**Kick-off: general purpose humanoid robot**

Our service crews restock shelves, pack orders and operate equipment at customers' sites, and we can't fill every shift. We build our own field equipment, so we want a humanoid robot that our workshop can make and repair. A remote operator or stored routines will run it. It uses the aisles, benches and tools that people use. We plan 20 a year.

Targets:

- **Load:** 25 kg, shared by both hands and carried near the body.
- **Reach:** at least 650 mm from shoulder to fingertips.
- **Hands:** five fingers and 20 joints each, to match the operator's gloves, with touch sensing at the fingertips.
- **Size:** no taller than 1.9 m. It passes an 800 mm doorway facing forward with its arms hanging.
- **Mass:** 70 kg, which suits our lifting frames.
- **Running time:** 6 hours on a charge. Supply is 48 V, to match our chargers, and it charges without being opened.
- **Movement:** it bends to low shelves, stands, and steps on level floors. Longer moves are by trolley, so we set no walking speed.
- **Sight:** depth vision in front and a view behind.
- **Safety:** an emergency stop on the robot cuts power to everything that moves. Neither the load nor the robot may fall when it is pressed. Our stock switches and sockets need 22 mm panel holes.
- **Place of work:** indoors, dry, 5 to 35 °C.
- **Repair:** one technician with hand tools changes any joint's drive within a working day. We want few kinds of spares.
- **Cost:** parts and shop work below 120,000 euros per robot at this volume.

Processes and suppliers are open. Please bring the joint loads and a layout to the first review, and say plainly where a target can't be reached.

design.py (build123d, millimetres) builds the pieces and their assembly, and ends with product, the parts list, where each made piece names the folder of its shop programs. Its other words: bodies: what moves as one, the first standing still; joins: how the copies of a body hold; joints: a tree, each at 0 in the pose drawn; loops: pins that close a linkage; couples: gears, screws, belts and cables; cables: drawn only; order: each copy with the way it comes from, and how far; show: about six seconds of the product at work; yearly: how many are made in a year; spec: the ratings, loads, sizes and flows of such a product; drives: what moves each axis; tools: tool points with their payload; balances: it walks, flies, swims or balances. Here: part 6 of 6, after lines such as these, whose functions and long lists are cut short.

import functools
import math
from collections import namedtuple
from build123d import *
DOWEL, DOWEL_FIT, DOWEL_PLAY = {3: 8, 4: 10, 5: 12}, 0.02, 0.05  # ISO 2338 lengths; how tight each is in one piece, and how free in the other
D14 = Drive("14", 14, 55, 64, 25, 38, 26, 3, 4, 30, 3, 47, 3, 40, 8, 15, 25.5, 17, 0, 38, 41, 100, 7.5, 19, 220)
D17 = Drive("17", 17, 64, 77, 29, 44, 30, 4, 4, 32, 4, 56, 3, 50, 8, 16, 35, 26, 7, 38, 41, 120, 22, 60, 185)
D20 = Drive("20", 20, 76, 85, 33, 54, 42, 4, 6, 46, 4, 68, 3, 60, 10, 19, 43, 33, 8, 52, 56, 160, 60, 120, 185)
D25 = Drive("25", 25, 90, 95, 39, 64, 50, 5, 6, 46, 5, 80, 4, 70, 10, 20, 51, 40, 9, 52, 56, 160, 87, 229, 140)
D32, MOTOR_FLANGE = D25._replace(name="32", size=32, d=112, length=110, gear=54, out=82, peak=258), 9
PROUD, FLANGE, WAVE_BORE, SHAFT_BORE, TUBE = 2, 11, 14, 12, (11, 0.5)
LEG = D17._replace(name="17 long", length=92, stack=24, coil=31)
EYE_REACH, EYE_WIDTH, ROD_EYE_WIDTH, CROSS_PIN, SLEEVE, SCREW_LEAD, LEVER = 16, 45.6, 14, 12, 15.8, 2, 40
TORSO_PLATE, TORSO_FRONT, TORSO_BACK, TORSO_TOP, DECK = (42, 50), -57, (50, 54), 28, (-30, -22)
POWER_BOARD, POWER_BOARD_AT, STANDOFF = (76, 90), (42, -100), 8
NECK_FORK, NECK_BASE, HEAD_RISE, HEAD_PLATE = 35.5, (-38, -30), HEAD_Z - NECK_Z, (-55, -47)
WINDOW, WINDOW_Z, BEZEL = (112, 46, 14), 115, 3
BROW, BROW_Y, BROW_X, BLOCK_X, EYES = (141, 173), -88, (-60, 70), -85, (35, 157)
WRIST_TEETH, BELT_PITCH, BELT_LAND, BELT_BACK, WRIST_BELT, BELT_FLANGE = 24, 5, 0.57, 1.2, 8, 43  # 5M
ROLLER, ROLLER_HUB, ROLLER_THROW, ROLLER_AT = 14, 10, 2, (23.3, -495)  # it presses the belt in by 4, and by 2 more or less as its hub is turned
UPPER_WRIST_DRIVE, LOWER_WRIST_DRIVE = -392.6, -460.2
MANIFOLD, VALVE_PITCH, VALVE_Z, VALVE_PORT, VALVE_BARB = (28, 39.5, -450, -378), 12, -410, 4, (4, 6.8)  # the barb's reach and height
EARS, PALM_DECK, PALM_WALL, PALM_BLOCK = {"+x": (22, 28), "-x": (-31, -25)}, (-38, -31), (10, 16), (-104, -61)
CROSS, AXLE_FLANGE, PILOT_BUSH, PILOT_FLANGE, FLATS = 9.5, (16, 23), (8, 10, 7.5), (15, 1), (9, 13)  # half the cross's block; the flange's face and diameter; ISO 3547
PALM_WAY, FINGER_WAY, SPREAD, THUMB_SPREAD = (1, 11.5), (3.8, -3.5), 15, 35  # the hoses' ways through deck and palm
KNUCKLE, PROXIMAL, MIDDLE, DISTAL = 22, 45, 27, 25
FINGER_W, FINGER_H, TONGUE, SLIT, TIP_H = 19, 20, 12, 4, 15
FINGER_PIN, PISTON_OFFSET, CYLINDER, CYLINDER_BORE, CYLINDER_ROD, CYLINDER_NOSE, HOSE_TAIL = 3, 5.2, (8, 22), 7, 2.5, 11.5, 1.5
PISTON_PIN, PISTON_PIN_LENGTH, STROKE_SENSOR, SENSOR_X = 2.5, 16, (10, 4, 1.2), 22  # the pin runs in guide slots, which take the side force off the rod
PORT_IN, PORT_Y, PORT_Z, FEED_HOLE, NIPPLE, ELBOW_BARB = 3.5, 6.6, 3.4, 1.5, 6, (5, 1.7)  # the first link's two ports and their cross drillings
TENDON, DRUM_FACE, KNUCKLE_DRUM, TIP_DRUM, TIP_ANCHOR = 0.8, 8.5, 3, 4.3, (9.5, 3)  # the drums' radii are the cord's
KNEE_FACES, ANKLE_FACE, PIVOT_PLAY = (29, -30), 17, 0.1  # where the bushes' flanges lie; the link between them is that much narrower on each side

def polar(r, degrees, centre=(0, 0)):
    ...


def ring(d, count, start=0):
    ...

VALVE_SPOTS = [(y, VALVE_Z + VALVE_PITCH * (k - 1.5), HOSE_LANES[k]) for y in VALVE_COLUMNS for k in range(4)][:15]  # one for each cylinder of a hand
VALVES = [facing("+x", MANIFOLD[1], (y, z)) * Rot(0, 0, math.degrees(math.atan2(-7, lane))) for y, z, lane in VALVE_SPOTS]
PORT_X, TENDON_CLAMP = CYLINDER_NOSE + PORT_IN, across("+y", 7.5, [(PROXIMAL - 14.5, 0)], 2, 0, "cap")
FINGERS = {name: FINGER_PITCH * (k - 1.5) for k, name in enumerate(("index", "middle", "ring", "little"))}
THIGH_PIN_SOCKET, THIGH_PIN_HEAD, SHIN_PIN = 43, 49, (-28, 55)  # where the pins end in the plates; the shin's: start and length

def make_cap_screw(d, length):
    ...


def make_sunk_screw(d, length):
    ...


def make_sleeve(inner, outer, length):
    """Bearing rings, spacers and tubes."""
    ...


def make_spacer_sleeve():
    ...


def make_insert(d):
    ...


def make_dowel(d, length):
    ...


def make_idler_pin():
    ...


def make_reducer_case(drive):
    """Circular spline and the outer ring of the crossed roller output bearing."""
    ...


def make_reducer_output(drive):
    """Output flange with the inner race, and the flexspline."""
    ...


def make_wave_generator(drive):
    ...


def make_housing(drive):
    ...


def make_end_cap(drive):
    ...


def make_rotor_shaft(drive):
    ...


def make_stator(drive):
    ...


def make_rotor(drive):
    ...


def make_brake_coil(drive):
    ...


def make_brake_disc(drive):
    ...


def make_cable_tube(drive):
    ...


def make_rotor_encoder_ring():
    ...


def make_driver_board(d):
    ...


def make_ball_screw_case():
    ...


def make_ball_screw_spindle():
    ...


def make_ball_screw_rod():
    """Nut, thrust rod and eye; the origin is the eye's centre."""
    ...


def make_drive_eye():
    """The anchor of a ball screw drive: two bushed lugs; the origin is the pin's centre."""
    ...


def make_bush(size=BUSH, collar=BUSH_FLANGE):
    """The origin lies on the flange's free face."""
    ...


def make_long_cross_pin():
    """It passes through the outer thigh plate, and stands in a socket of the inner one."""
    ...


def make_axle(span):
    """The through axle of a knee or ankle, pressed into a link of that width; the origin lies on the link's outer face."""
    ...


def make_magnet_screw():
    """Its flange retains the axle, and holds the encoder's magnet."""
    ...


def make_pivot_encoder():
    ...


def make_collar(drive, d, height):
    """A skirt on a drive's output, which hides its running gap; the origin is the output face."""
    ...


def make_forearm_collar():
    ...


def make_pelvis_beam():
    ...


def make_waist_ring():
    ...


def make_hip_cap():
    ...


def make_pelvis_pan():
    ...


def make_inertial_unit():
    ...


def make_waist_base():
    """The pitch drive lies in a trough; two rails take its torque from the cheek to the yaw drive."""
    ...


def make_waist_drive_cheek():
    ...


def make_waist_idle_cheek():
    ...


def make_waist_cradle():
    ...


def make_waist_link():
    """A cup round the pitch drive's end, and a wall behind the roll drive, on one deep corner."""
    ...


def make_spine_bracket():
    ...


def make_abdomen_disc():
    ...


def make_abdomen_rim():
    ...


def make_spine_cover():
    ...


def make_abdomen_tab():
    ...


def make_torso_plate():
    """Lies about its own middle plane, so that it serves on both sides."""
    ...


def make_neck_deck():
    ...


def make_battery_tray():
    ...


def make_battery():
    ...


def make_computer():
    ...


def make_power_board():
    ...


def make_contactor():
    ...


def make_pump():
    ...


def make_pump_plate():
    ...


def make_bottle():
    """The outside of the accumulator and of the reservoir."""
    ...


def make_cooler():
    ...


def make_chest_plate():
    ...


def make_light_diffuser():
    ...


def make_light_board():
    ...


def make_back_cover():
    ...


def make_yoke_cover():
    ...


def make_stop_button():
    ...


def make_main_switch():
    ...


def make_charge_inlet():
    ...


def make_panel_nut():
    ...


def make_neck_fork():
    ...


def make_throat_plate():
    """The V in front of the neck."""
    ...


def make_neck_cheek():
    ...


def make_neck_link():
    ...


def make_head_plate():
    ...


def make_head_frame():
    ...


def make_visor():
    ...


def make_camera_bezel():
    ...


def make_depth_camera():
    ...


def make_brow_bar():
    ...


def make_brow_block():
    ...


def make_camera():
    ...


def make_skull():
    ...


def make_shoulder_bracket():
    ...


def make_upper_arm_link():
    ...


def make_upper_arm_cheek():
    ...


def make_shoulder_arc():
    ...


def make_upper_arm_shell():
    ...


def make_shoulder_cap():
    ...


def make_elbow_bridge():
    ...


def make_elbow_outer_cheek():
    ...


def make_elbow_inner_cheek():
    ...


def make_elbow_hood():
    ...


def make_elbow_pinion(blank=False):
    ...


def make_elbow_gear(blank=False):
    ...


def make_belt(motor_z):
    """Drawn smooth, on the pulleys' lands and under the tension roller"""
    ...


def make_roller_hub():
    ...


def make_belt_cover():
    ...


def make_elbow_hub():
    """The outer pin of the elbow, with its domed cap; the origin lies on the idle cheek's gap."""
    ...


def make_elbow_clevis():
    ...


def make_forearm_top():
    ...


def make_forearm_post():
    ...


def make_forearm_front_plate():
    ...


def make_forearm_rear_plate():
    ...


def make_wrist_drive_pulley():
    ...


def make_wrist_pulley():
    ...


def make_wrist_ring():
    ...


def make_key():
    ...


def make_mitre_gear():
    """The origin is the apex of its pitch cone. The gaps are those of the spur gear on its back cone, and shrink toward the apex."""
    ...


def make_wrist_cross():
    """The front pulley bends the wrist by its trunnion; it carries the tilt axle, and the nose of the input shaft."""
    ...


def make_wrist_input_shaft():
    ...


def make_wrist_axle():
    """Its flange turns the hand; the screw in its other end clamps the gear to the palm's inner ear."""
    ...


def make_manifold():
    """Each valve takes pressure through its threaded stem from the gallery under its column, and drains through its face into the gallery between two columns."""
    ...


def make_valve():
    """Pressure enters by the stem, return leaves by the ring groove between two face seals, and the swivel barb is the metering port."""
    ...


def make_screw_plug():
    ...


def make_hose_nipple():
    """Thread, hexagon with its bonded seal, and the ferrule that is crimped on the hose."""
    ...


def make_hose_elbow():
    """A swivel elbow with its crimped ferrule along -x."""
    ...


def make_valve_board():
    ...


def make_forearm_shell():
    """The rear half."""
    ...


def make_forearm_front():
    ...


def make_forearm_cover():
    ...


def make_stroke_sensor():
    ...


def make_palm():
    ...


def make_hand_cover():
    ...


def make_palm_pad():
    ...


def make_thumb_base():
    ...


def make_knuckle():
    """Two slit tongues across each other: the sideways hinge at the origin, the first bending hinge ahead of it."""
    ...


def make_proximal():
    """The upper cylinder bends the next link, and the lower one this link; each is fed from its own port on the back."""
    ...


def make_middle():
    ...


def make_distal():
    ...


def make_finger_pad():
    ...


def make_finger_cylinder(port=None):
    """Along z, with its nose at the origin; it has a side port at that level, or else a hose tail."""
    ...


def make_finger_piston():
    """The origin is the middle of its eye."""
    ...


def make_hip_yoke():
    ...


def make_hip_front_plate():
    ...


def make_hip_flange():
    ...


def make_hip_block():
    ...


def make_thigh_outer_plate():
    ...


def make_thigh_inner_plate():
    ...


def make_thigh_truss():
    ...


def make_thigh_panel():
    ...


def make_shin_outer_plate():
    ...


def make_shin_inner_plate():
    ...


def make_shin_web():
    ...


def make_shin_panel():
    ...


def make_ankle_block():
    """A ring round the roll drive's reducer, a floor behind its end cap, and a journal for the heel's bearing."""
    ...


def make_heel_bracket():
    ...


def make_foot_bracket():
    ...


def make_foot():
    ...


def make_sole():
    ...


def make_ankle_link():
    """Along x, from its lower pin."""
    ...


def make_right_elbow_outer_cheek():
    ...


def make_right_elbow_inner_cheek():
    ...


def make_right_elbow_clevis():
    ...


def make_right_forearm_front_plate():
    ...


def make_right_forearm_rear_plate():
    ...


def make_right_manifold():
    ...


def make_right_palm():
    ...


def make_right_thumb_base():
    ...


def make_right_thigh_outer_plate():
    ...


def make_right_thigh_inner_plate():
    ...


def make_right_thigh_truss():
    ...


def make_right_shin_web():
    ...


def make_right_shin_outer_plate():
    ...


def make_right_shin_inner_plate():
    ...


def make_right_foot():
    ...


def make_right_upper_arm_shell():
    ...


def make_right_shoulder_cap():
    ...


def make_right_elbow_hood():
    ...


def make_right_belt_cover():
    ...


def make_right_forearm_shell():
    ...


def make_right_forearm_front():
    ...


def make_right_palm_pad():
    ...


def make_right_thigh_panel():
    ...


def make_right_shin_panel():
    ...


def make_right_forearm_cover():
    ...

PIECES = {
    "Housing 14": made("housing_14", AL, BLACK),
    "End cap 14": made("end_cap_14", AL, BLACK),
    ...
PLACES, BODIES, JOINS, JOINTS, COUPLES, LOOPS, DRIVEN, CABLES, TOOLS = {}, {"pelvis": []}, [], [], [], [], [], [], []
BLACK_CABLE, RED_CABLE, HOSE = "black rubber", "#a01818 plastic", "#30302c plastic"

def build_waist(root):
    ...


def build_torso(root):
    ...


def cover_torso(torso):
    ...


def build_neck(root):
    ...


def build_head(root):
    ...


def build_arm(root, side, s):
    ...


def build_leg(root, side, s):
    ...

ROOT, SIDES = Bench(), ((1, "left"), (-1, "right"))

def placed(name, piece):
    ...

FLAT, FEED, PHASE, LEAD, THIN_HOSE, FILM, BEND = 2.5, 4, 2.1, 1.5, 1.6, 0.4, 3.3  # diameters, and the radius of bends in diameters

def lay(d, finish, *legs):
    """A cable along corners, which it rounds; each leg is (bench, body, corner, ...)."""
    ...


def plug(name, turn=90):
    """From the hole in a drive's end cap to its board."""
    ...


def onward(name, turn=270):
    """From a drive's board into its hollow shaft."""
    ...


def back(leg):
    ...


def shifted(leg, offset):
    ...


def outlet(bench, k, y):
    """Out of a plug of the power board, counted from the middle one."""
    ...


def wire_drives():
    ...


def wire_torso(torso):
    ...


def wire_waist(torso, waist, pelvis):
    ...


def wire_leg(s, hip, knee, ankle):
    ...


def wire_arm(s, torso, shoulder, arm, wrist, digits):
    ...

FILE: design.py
def wire_hand(s, arm, wrist, digits):
    """A hose from each valve to its cylinder, the sensors' lead, and the tendons."""
    side, hand, fore, top = arm.side, f"{s} hand", f"{s} forearm", PALM_BLOCK[1]
    bundle = sorted([*ring(4, 5), *ring(8.4, 10)], key=lambda spot: spot[1])

    def through_wrist(x, y, low=PALM_DECK[0] - 2):
        u, v = PALM_WAY[0] + x, PALM_WAY[1] + y
        return (arm, fore, (16 + x, y - 18, -508)), (wrist, f"{s} wrist", (15 + x, y - 18, -8)), (wrist, hand, (u + 7, v - 19, -19 - y / 2), (u, v - 1, -27), (u, v, low))

    def from_valve(k):
        """The hoses of the first two fingers go on down, to pass under the thumb's base."""
        (y, z, lane), (reach, height) = VALVE_SPOTS[k], VALVE_BARB
        x, low = MANIFOLD[1] + height, VALVE_SPOTS[0][1]
        run = [(x, y + lane, z - 7), (x, y + lane, low - 7)] if lane else [(x, y, low - 7)]
        return (arm, fore, tuple((VALVES[k] * Pos(reach, 0, height)).position), *run, (MANIFOLD[1] + 1.5, y + lane, -448), (34, (y + lane) * 0.7 - 7, -478)), *through_wrist(*bundle[k], *[top + 5] * (3 <= k < 9))

    lay(LEAD, BLACK_CABLE, (arm, fore, (-30.2, -24, -407), (-30.2, -20, -479), (-5, -20, -493), (0, -20, -506)), *through_wrist(0, 0), (wrist, hand, (7, 16, top + 6), (7, 16, top)))
    for k, (name, (base, proximal, middle, distal)) in enumerate(sorted(digits.items(), key=lambda digit: FINGERS.get(digit[0], -99))):
        first, second, last = (f"{s} {name} {part}" for part in ("proximal", "middle", "distal"))
        end = -CYLINDER_NOSE - CYLINDER[1] - HOSE_TAIL
        lay(THIN_HOSE, HOSE, *from_valve(3 * k), (base, hand, (end - 5.4, PISTON_OFFSET, 0), (end, PISTON_OFFSET, 0)))
        for n, y in ((1, -1), (2, 1)):
            (z, lane), over = FINGER_WAY, FINGER_H / 2 + ELBOW_BARB[1]
            way = [(-36, -11.5, y), (-12, -11.5, y), (2, -10 + y, over + y), (12, 2 * y, over + 1)] if name == "thumb" else [(-41, lane + 0.9 * y, z), (-20, lane + 0.9 * y, z), (-8, lane + 0.9 * y, over - 0.4), (14, lane + 0.9 * y, over - 0.4)]
            lay(THIN_HOSE, HOSE, *from_valve(3 * k + n), (base, hand, *way), (proximal, first, (1, y * PORT_Y, over + 2), (PORT_X - ELBOW_BARB[0] - 3, y * PORT_Y, over), (PORT_X - ELBOW_BARB[0], y * PORT_Y, over)))
        lay(FILM, BLACK_CABLE, (base, hand, (-18, PISTON_OFFSET, 10.3) if name != "thumb" else (-SENSOR_X, 12.4, 0), *([] if name != "thumb" else [(-4, 12.4, 8)]), (10, 0, 11)), (proximal, first, (0, 0, 13), (SENSOR_X, 0, 10.4), (PROXIMAL, 0, 12)),
            (middle, second, (MIDDLE / 2, 2, 10.5)), (distal, last, (0, 3, 9.5), (12, 10, 7.5), (14, 10, -4), (14, 8, -4)))
        for y in (1, -1):  # the first link's two sensors join that film
            lay(FILM, BLACK_CABLE, (proximal, first, (SENSOR_X, y * 9.2, y * side * PISTON_OFFSET), (SENSOR_X, y * 11, y * side * PISTON_OFFSET), (SENSOR_X, y * 10, 10.4), (SENSOR_X, y * 0.4, 10.4)))
        # The closing tendon runs over the first link's drum and under the tip's, and is tensioned at its clamp screw; the opening one crosses it
        slant = math.degrees(math.asin((KNUCKLE_DRUM + TIP_DRUM) / MIDDLE))
        for up, start in ((1, (PROXIMAL - 12.3, 0.9)), (-1, (PROXIMAL - KNUCKLE_DRUM - 0.5, -0.3))):
            y = up * side * (DRUM_FACE + TENDON / 2 + 0.05)
            on_drum = [polar(KNUCKLE_DRUM + 0.1, a, (PROXIMAL, 0)) for a in ((100,) if up > 0 else (215,))]
            span = [polar(KNUCKLE_DRUM + 0.1, up * (90 - slant)), polar(-TIP_DRUM - 0.1, up * (90 - slant), (MIDDLE, 0))]
            on_tip = [polar(TIP_DRUM + 0.2, a) for a in ((-55,) if up > 0 else (90,))]
            lay(TENDON, "white plastic", *((bench, body, *((u, y, v) for u, v in points)) for bench, body, points in ((proximal, first, [start, *on_drum]), (middle, second, span), (distal, last, [*on_tip, TIP_ANCHOR]))))


def wire_head(torso, neck, head):
    loop = [(neck, "neck", (0, 1, -31.5), (0, 36, -31.5)), (neck, "neck link", (0, 46, 8), (0, 33, 40), (0, 33, HEAD_RISE))]
    lay(FLAT, BLACK_CABLE, outlet(torso, -1, 13), (torso, "torso", (-8, 13, -64), (0, 2, -48)), plug("neck yaw"))
    lay(FLAT, BLACK_CABLE, back(plug("neck pitch", 270)), (neck, "neck link", (-51, 0, 2), (-51, 26, 20), (-20, 34, 44), (-1.5, 33, HEAD_RISE)), plug("head roll"))
    lay(FLAT, BLACK_CABLE, onward("neck yaw", 180), (neck, "neck", (0, 0, -31.5), (0, 34, -31.5), (-49, 30, -18), (-51, 0, 0)), plug("neck pitch"))
    lay(FLAT, BLACK_CABLE, (torso, "torso", (0, TORSO_FRONT, -48), (1.5, -1, -48)), *(shifted(leg, (1.5, 0, 0)) for leg in loop), (head, "head", (0, -63, 0), (0, -63, WINDOW_Z - WINDOW[1] / 2 + BEZEL)))  # cameras
    for x in (EYES[0], -EYES[0]):
        lay(LEAD, BLACK_CABLE, (head, "head", (x, BROW_Y + 21, EYES[1]), (x, -40, EYES[1]), (x * 1.3, -40, WINDOW_Z), (x * 1.3, HEAD_PLATE[0], WINDOW_Z)))
    lay(LEAD, BLACK_CABLE, (head, "head", (0, 70, 100), (0, 40, 100), (45, -30, WINDOW_Z - 8), (45, HEAD_PLATE[0], WINDOW_Z - 8)))


def build():
    pelvis, waist = build_waist(ROOT)
    legs = [build_leg(ROOT, side, s) for side, s in SIDES]
    torso, neck = build_torso(ROOT), build_neck(ROOT)
    cover_torso(torso)
    arms = [build_arm(ROOT, side, s) for side, s in SIDES]
    head = build_head(ROOT)
    wire_drives()
    wire_torso(torso)
    wire_waist(torso, waist, pelvis)
    wire_head(torso, neck, head)
    for (_, s), leg, arm in zip(SIDES, legs, arms):
        wire_leg(s, *leg)
        wire_arm(s, torso, *arm)


build()

if __name__ == "__main__":
    assembly = Compound(children=[
        *placed("Housing 14", make_housing(D14)),  # Housing 14
        *placed("End cap 14", make_end_cap(D14)),  # End cap 14
        *placed("Rotor shaft 14", make_rotor_shaft(D14)),  # Rotor shaft 14
        *placed("Cable tube 14", make_cable_tube(D14)),  # Cable tube 14
        *placed("Housing 17", make_housing(D17)),  # Housing 17
        *placed("End cap 17", make_end_cap(D17)),  # End cap 17
        *placed("Rotor shaft 17", make_rotor_shaft(D17)),  # Rotor shaft 17
        *placed("Cable tube 17", make_cable_tube(D17)),  # Cable tube 17
        *placed("Housing 17 long", make_housing(LEG)),  # Housing 17 long
        *placed("Rotor shaft 17 long", make_rotor_shaft(LEG)),  # Rotor shaft 17 long
        *placed("Housing 20", make_housing(D20)),  # Housing 20
        *placed("End cap 20", make_end_cap(D20)),  # End cap 20
        *placed("Rotor shaft 20", make_rotor_shaft(D20)),  # Rotor shaft 20
        *placed("Cable tube 20", make_cable_tube(D20)),  # Cable tube 20
        *placed("Housing 25", make_housing(D25)),  # Housing 25
        *placed("End cap 25", make_end_cap(D25)),  # End cap 25
        *placed("Rotor shaft 25", make_rotor_shaft(D25)),  # Rotor shaft 25
        *placed("Cable tube 25", make_cable_tube(D25)),  # Cable tube 25
        *placed("Cable tube 32", make_cable_tube(D32)),  # Cable tube 32
        *placed("Driver board 41", make_driver_board(41)),  # Driver board 41
        *placed("Driver board 56", make_driver_board(56)),  # Driver board 56
        *placed("Drive eye", make_drive_eye()),  # Drive eye
        *placed("Idler pin", make_idler_pin()),  # Idler pin
        *placed("Long cross pin", make_long_cross_pin()),  # Long cross pin
        *placed("Knee axle", make_axle(KNEE_FACES[0] - KNEE_FACES[1])),  # Knee axle
        *placed("Ankle axle", make_axle(2 * ANKLE_FACE)),  # Ankle axle
        *placed("Spacer sleeve", make_spacer_sleeve()),  # Spacer sleeve
        *placed("Hip collar", make_collar(D17, 76, 28)),  # Hip collar
        *placed("Forearm collar", make_forearm_collar()),  # Forearm collar
        *placed("Neck ring", make_collar(D14, 64, 6)),  # Neck ring
        *placed("Pelvis beam", make_pelvis_beam()),  # Pelvis beam
        *placed("Waist ring", make_waist_ring()),  # Waist ring
        *placed("Hip cap", make_hip_cap()),  # Hip cap
        *placed("Waist base", make_waist_base()),  # Waist base
        *placed("Waist drive cheek", make_waist_drive_cheek()),  # Waist drive cheek
        *placed("Waist idle cheek", make_waist_idle_cheek()),  # Waist idle cheek
        *placed("Waist link", make_waist_link()),  # Waist link
        *placed("Spine bracket", make_spine_bracket()),  # Spine bracket
        *placed("Neck deck", make_neck_deck()),  # Neck deck
        *placed("Battery tray", make_battery_tray()),  # Battery tray
        *placed("Pump plate", make_pump_plate()),  # Pump plate
        *placed("Neck fork", make_neck_fork()),  # Neck fork
        *placed("Neck cheek", make_neck_cheek()),  # Neck cheek
        *placed("Throat plate", make_throat_plate()),  # Throat plate
        *placed("Neck link", make_neck_link()),  # Neck link
        *placed("Head plate", make_head_plate()),  # Head plate
        *placed("Head frame", make_head_frame()),  # Head frame
        *placed("Camera bezel", make_camera_bezel()),  # Camera bezel
        *placed("Elbow bridge", make_elbow_bridge()),  # Elbow bridge
        *placed("Elbow pinion", make_elbow_pinion()),  # Elbow pinion
        *placed("Elbow gear", make_elbow_gear()),  # Elbow gear
        *placed("Elbow hub", make_elbow_hub()),  # Elbow hub
        *placed("Wrist drive pulley", make_wrist_drive_pulley()),  # Wrist drive pulley
        *placed("Wrist pulley", make_wrist_pulley()),  # Wrist pulley
        *placed("Wrist ring", make_wrist_ring()),  # Wrist ring
        *placed("Wrist cross", make_wrist_cross()),  # Wrist cross
        *placed("Wrist input shaft", make_wrist_input_shaft()),  # Wrist input shaft
        *placed("Wrist axle", make_wrist_axle()),  # Wrist axle
        *placed("Hip flange", make_hip_flange()),  # Hip flange
        *placed("Ankle link", make_ankle_link()),  # Ankle link
        *placed("Knuckle", make_knuckle()),  # Knuckle
        *placed("Proximal", make_proximal()),  # Proximal
        *placed("Middle", make_middle()),  # Middle
        *placed("Distal", make_distal()),  # Distal
        *placed("Torso plate", make_torso_plate()),  # Torso plate
        *placed("Shoulder bracket", make_shoulder_bracket()),  # Shoulder bracket
        *placed("Upper arm link", make_upper_arm_link()),  # Upper arm link
        *placed("Upper arm cheek", make_upper_arm_cheek()),  # Upper arm cheek
        *placed("Forearm top", make_forearm_top()),  # Forearm top
        *placed("Hip yoke", make_hip_yoke()),  # Hip yoke
        *placed("Hip front plate", make_hip_front_plate()),  # Hip front plate
        *placed("Hip block", make_hip_block()),  # Hip block
        *placed("Ankle block", make_ankle_block()),  # Ankle block
        *placed("Foot bracket", make_foot_bracket()),  # Foot bracket
        *placed("Heel bracket", make_heel_bracket()),  # Heel bracket
        *placed("Left elbow outer cheek", make_elbow_outer_cheek()),  # Left elbow outer cheek
        *placed("Right elbow outer cheek", make_right_elbow_outer_cheek()),  # Right elbow outer cheek
        *placed("Left elbow inner cheek", make_elbow_inner_cheek()),  # Left elbow inner cheek
        *placed("Right elbow inner cheek", make_right_elbow_inner_cheek()),  # Right elbow inner cheek
        *placed("Left elbow clevis", make_elbow_clevis()),  # Left elbow clevis
        *placed("Right elbow clevis", make_right_elbow_clevis()),  # Right elbow clevis
        *placed("Left forearm front plate", make_forearm_front_plate()),  # Left forearm front plate
        *placed("Right forearm front plate", make_right_forearm_front_plate()),  # Right forearm front plate
        *placed("Left forearm rear plate", make_forearm_rear_plate()),  # Left forearm rear plate
        *placed("Right forearm rear plate", make_right_forearm_rear_plate()),  # Right forearm rear plate
        *placed("Left manifold", make_manifold()),  # Left manifold
        *placed("Right manifold", make_right_manifold()),  # Right manifold
        *placed("Left palm", make_palm()),  # Left palm
        *placed("Right palm", make_right_palm()),  # Right palm
        *placed("Left thumb base", make_thumb_base()),  # Left thumb base
        *placed("Right thumb base", make_right_thumb_base()),  # Right thumb base
        *placed("Left thigh outer plate", make_thigh_outer_plate()),  # Left thigh outer plate
        *placed("Right thigh outer plate", make_right_thigh_outer_plate()),  # Right thigh outer plate
        *placed("Left thigh inner plate", make_thigh_inner_plate()),  # Left thigh inner plate
        *placed("Right thigh inner plate", make_right_thigh_inner_plate()),  # Right thigh inner plate
        *placed("Left thigh truss", make_thigh_truss()),  # Left thigh truss
        *placed("Right thigh truss", make_right_thigh_truss()),  # Right thigh truss
        *placed("Left shin web", make_shin_web()),  # Left shin web
        *placed("Right shin web", make_right_shin_web()),  # Right shin web
        *placed("Left shin outer plate", make_shin_outer_plate()),  # Left shin outer plate
        *placed("Right shin outer plate", make_right_shin_outer_plate()),  # Right shin outer plate
        *placed("Left shin inner plate", make_shin_inner_plate()),  # Left shin inner plate
        *placed("Right shin inner plate", make_right_shin_inner_plate()),  # Right shin inner plate
        *placed("Left foot", make_foot()),  # Left foot
        *placed("Right foot", make_right_foot()),  # Right foot
        *placed("Pelvis pan", make_pelvis_pan()),  # Pelvis pan
        *placed("Waist cradle", make_waist_cradle()),  # Waist cradle
        *placed("Abdomen disc", make_abdomen_disc()),  # Abdomen disc
        *placed("Abdomen rim", make_abdomen_rim()),  # Abdomen rim
        *placed("Spine cover", make_spine_cover()),  # Spine cover
        *placed("Abdomen tab", make_abdomen_tab()),  # Abdomen tab
        *placed("Chest plate", make_chest_plate()),  # Chest plate
        *placed("Back cover", make_back_cover()),  # Back cover
        *placed("Yoke cover", make_yoke_cover()),  # Yoke cover
        *placed("Brow bar", make_brow_bar()),  # Brow bar
        *placed("Brow block", make_brow_block()),  # Brow block
        *placed("Skull", make_skull()),  # Skull
        *placed("Hand cover", make_hand_cover()),  # Hand cover
        *placed("Shoulder arc", make_shoulder_arc()),  # Shoulder arc
        *placed("Left upper arm shell", make_upper_arm_shell()),  # Left upper arm shell
        *placed("Right upper arm shell", make_right_upper_arm_shell()),  # Right upper arm shell
        *placed("Left shoulder cap", make_shoulder_cap()),  # Left shoulder cap
        *placed("Right shoulder cap", make_right_shoulder_cap()),  # Right shoulder cap
        *placed("Left elbow hood", make_elbow_hood()),  # Left elbow hood
        *placed("Right elbow hood", make_right_elbow_hood()),  # Right elbow hood
        *placed("Left belt cover", make_belt_cover()),  # Left belt cover
        *placed("Right belt cover", make_right_belt_cover()),  # Right belt cover
        *placed("Left forearm shell", make_forearm_shell()),  # Left forearm shell
        *placed("Right forearm shell", make_right_forearm_shell()),  # Right forearm shell
        *placed("Left forearm front", make_forearm_front()),  # Left forearm front
        *placed("Right forearm front", make_right_forearm_front()),  # Right forearm front
        *placed("Left palm pad", make_palm_pad()),  # Left palm pad
        *placed("Right palm pad", make_right_palm_pad()),  # Right palm pad
        *placed("Left thigh panel", make_thigh_panel()),  # Left thigh panel
        *placed("Right thigh panel", make_right_thigh_panel()),  # Right thigh panel
        *placed("Left shin panel", make_shin_panel()),  # Left shin panel
        *placed("Right shin panel", make_right_shin_panel()),  # Right shin panel
        *placed("Left forearm cover", make_forearm_cover()),  # Left forearm cover
        *placed("Right forearm cover", make_right_forearm_cover()),  # Right forearm cover
        *placed("Visor", make_visor()),  # Visor
        *placed("Light diffuser", make_light_diffuser()),  # Light diffuser
        *placed("Sole", make_sole()),  # Sole
        *placed("Power board", make_power_board()),  # Power board
        *placed("Light board", make_light_board()),  # Light board
        *placed("Valve board", make_valve_board()),  # Valve board
        *placed("Forearm post", make_forearm_post()),  # Forearm post
        *placed("Reducer case 14", make_reducer_case(D14)),  # Reducer case 14
        *placed("Reducer output 14", make_reducer_output(D14)),  # Reducer output 14
        *placed("Wave generator 14", make_wave_generator(D14)),  # Wave generator 14
        *placed("Stator 14", make_stator(D14)),  # Stator 14
        *placed("Rotor 14", make_rotor(D14)),  # Rotor 14
        *placed("Reducer case 17", make_reducer_case(D17)),  # Reducer case 17
        *placed("Reducer output 17", make_reducer_output(D17)),  # Reducer output 17
        *placed("Wave generator 17", make_wave_generator(D17)),  # Wave generator 17
        *placed("Stator 17", make_stator(D17)),  # Stator 17
        *placed("Rotor 17", make_rotor(D17)),  # Rotor 17
        *placed("Brake coil 17", make_brake_coil(D17)),  # Brake coil 17
        *placed("Brake disc 17", make_brake_disc(D17)),  # Brake disc 17
        *placed("Stator 17 long", make_stator(LEG)),  # Stator 17 long
        *placed("Rotor 17 long", make_rotor(LEG)),  # Rotor 17 long
        *placed("Brake coil 17 long", make_brake_coil(LEG)),  # Brake coil 17 long
        *placed("Brake disc 17 long", make_brake_disc(LEG)),  # Brake disc 17 long
        *placed("Reducer case 20", make_reducer_case(D20)),  # Reducer case 20
        *placed("Reducer output 20", make_reducer_output(D20)),  # Reducer output 20
        *placed("Wave generator 20", make_wave_generator(D20)),  # Wave generator 20
        *placed("Stator 20", make_stator(D20)),  # Stator 20
        *placed("Rotor 20", make_rotor(D20)),  # Rotor 20
        *placed("Brake coil 20", make_brake_coil(D20)),  # Brake coil 20
        *placed("Brake disc 20", make_brake_disc(D20)),  # Brake disc 20
        *placed("Reducer case 25", make_reducer_case(D25)),  # Reducer case 25
        *placed("Reducer output 25", make_reducer_output(D25)),  # Reducer output 25
        *placed("Wave generator 25", make_wave_generator(D25)),  # Wave generator 25
        *placed("Stator 25", make_stator(D25)),  # Stator 25
        *placed("Rotor 25", make_rotor(D25)),  # Rotor 25
        *placed("Brake coil 25", make_brake_coil(D25)),  # Brake coil 25
        *placed("Brake disc 25", make_brake_disc(D25)),  # Brake disc 25
        *placed("Reducer case 32", make_reducer_case(D32)),  # Reducer case 32
        *placed("Reducer output 32", make_reducer_output(D32)),  # Reducer output 32
        *placed("Wave generator 32", make_wave_generator(D32)),  # Wave generator 32
        *placed("Rotor encoder ring", make_rotor_encoder_ring()),  # Rotor encoder ring
        *placed("Output encoder ring", make_sleeve(TUBE[0] + 0.06, 19, 0.8)),  # Output encoder ring
        *placed("Bearing 6802 inner ring", make_sleeve(15, 17.9, 5)),  # Bearing 6802 inner ring
        *placed("Bearing 6802 outer ring", make_sleeve(18.1, 24, 5)),  # Bearing 6802 outer ring
        *placed("Bearing 6804 inner ring", make_sleeve(20, 23.8, 7)),  # Bearing 6804 inner ring
        *placed("Bearing 6804 outer ring", make_sleeve(24, 32, 7)),  # Bearing 6804 outer ring
        *placed("Bearing 6805 inner ring", make_sleeve(25, 29.1, 7)),  # Bearing 6805 inner ring
        *placed("Bearing 6805 outer ring", make_sleeve(29.3, 37, 7)),  # Bearing 6805 outer ring
        *placed("Ball screw case", make_ball_screw_case()),  # Ball screw case
        *placed("Ball screw spindle", make_ball_screw_spindle()),  # Ball screw spindle
        *placed("Ball screw rod", make_ball_screw_rod()),  # Ball screw rod
        *placed("Flanged bush", make_bush()),  # Flanged bush
        *placed("Magnet screw", make_magnet_screw()),  # Magnet screw
        *placed("Pivot encoder", make_pivot_encoder()),  # Pivot encoder
        *placed("Inertial unit", make_inertial_unit()),  # Inertial unit
        *placed("Battery", make_battery()),  # Battery
        *placed("Computer", make_computer()),  # Computer
        *placed("Contactor", make_contactor()),  # Contactor
        *placed("Pump", make_pump()),  # Pump
        *placed("Accumulator", make_bottle()),  # Accumulator
        *placed("Reservoir", make_bottle()),  # Reservoir
        *placed("Oil cooler", make_cooler()),  # Oil cooler
        *placed("Board spacer", make_sleeve(3.2, 6, STANDOFF)),  # Board spacer
        *placed("Stop button", make_stop_button()),  # Stop button
        *placed("Main switch", make_main_switch()),  # Main switch
        *placed("Charge inlet", make_charge_inlet()),  # Charge inlet
        *placed("Stop button nut", make_panel_nut()),  # Stop button nut
        *placed("Camera", make_camera()),  # Camera
        *placed("Depth camera", make_depth_camera()),  # Depth camera
        *placed("Short wrist belt", make_belt(LOWER_WRIST_DRIVE)),  # Short wrist belt
        *placed("Long wrist belt", make_belt(UPPER_WRIST_DRIVE)),  # Long wrist belt
        *placed("Tension roller hub", make_roller_hub()),  # Tension roller hub
        *placed("Tension roller", make_sleeve(ROLLER_HUB + 0.1, ROLLER, WRIST_BELT)),  # Tension roller
        *placed("Mitre gear", make_mitre_gear()),  # Mitre gear
        *placed("Parallel key", make_key()),  # Parallel key
        *placed("Pilot bush", make_bush(PILOT_BUSH, PILOT_FLANGE)),  # Pilot bush
        *placed("Valve", make_valve()),  # Valve
        *placed("Screw plug", make_screw_plug()),  # Screw plug
        *placed("Hose nipple", make_hose_nipple()),  # Hose nipple
        *placed("Hose elbow", make_hose_elbow()),  # Hose elbow
        *placed("Port plug", make_dowel(FEED_HOLE, 2)),  # Port plug
        *placed("Finger cylinder", make_finger_cylinder(PORT_IN - CYLINDER[1])),  # Finger cylinder
        *placed("Finger piston", make_finger_piston()),  # Finger piston
        *placed("Base cylinder", make_finger_cylinder(-PORT_IN)),  # Base cylinder
        *placed("Base piston", make_finger_piston()),  # Base piston
        *placed("Spread cylinder", make_finger_cylinder()),  # Spread cylinder
        *placed("Spread piston", make_finger_piston()),  # Spread piston
        *placed("Stroke sensor", make_stroke_sensor()),  # Stroke sensor
        *placed("Piston pin", make_dowel(PISTON_PIN, PISTON_PIN_LENGTH)),  # Piston pin
        *placed("Fingertip pad", make_finger_pad()),  # Fingertip pad
        *placed("Finger pin", make_dowel(3, 18)),  # Finger pin
        *placed("Dowel 3x8", make_dowel(3, DOWEL[3])),  # Dowel 3x8
        *placed("Dowel 4x10", make_dowel(4, DOWEL[4])),  # Dowel 4x10
        *placed("Dowel 5x12", make_dowel(5, DOWEL[5])),  # Dowel 5x12
        *placed("Lever pin", make_dowel(CROSS_PIN, 32)),  # Lever pin
        *placed("Short cross pin", make_dowel(CROSS_PIN, SHIN_PIN[1])),  # Short cross pin
        *placed("Upper link pin", make_dowel(6, 26)),  # Upper link pin
        *placed("Lower link pin", make_dowel(6, 35)),  # Lower link pin
        *placed("Insert M2", make_insert(2)),  # Insert M2
        *placed("Insert M3", make_insert(3)),  # Insert M3
        *placed("Cap screw M2x4", make_cap_screw(2, 4)),  # Cap screw M2x4
        *placed("Cap screw M2x5", make_cap_screw(2, 5)),  # Cap screw M2x5
        *placed("Cap screw M3x8", make_cap_screw(3, 8)),  # Cap screw M3x8
        *placed("Cap screw M3x10", make_cap_screw(3, 10)),  # Cap screw M3x10
        *placed("Cap screw M3x12", make_cap_screw(3, 12)),  # Cap screw M3x12
        *placed("Cap screw M3x14", make_cap_screw(3, 14)),  # Cap screw M3x14
        *placed("Cap screw M3x16", make_cap_screw(3, 16)),  # Cap screw M3x16
        *placed("Cap screw M3x40", make_cap_screw(3, 40)),  # Cap screw M3x40
        *placed("Cap screw M3x50", make_cap_screw(3, 50)),  # Cap screw M3x50
        *placed("Cap screw M3x55", make_cap_screw(3, 55)),  # Cap screw M3x55
        *placed("Cap screw M3x65", make_cap_screw(3, 65)),  # Cap screw M3x65
        *placed("Cap screw M4x12", make_cap_screw(4, 12)),  # Cap screw M4x12
        *placed("Cap screw M4x14", make_cap_screw(4, 14)),  # Cap screw M4x14
        *placed("Cap screw M4x16", make_cap_screw(4, 16)),  # Cap screw M4x16
        *placed("Cap screw M4x20", make_cap_screw(4, 20)),  # Cap screw M4x20
        *placed("Cap screw M4x22", make_cap_screw(4, 22)),  # Cap screw M4x22
        *placed("Cap screw M4x25", make_cap_screw(4, 25)),  # Cap screw M4x25
        *placed("Cap screw M4x60", make_cap_screw(4, 60)),  # Cap screw M4x60
        *placed("Cap screw M5x14", make_cap_screw(5, 14)),  # Cap screw M5x14
        *placed("Cap screw M5x16", make_cap_screw(5, 16)),  # Cap screw M5x16
        *placed("Cap screw M5x18", make_cap_screw(5, 18)),  # Cap screw M5x18
        *placed("Cap screw M5x20", make_cap_screw(5, 20)),  # Cap screw M5x20
        *placed("Cap screw M5x22", make_cap_screw(5, 22)),  # Cap screw M5x22
        *placed("Sunk screw M2.5x8", make_sunk_screw(2.5, 8)),  # Sunk screw M2.5x8
        *placed("Sunk screw M3x10", make_sunk_screw(3, 10)),  # Sunk screw M3x10
        *placed("Sunk screw M3x12", make_sunk_screw(3, 12)),  # Sunk screw M3x12
        *placed("Sunk screw M3x14", make_sunk_screw(3, 14)),  # Sunk screw M3x14
        *placed("Sunk screw M3x16", make_sunk_screw(3, 16)),  # Sunk screw M3x16
        *placed("Sunk screw M4x10", make_sunk_screw(4, 10)),  # Sunk screw M4x10
        *placed("Sunk screw M4x12", make_sunk_screw(4, 12)),  # Sunk screw M4x12
        *placed("Sunk screw M4x14", make_sunk_screw(4, 14)),  # Sunk screw M4x14
        *placed("Sunk screw M4x16", make_sunk_screw(4, 16)),  # Sunk screw M4x16
        *placed("Sunk screw M4x20", make_sunk_screw(4, 20)),  # Sunk screw M4x20
        *placed("Sunk screw M5x16", make_sunk_screw(5, 16)),  # Sunk screw M5x16
        *placed("Sunk screw M5x18", make_sunk_screw(5, 18)),  # Sunk screw M5x18
    ])


ARM_AXES = ("shoulder pitch", "shoulder roll", "arm yaw", "elbow", "forearm roll", "wrist flex", "wrist tilt")


def arms_to(*degrees):
    return {f"{s} {axis}": value for _, s in SIDES for axis, value in zip(ARM_AXES, degrees)}

def grip(closed):
    """The fingers close against the thumb."""
    return {f"{s} {finger} {axis}": closed * angle for _, s in SIDES for finger in FINGERS for axis, angle in (("base", 35), ("bend", 20))}


def step_with(s, lift):
    return {f"{s} {axis}": lift * value for axis, value in (("hip yaw", 10), ("hip roll", 6), ("hip pitch", 45), ("knee", 80), ("ankle pitch", -20), ("ankle roll", 6))}


product = {
    "name": "Phoenix humanoid robot, generation 6",
    "yearly": 20,
    "pieces": PIECES,
    "bodies": BODIES,
    "joins": JOINS,
    "joints": JOINTS,
    "loops": LOOPS,
    "couples": COUPLES,
    "drives": DRIVEN,
    "tools": TOOLS,
    "balances": True,
    "cables": CABLES,
    "order": ROOT.steps,
    "show": [
        {"move": {**arms_to(35, 12, 10, 60, 20, -15, 10), "waist pitch": 18, "neck pitch": 20}, "seconds": 1.2},
        {"move": {**arms_to(35, 4, 0, 65, 0, 0, 0), **grip(1)}, "seconds": 0.7},
        {"move": {**arms_to(50, 6, 0, 85, 0, 0, -10), "waist pitch": 0, "waist yaw": 40, "waist roll": 6, "neck yaw": 25, "neck pitch": 0, "head roll": 6}, "seconds": 1.3},
        {"move": {**arms_to(40, 14, 10, 55, 30, -15, 0), **grip(0)}, "seconds": 0.7},
        {"move": {**arms_to(0, 8, 0, 25, 0, 0, 0), "waist yaw": 0, "waist roll": 0, "neck yaw": 0, "head roll": 0, **step_with("left", 1)}, "seconds": 1},
        {"move": {**step_with("left", 0), **step_with("right", 1)}, "seconds": 0.9},
        {"move": {**arms_to(0, 0, 0, 0, 0, 0, 0), **step_with("right", 0)}, "seconds": 0.8},
    ],
    "spec": {"grams": 70000, "size": [580, None, 1700], "volts": 48, "run_hours": 6},
}
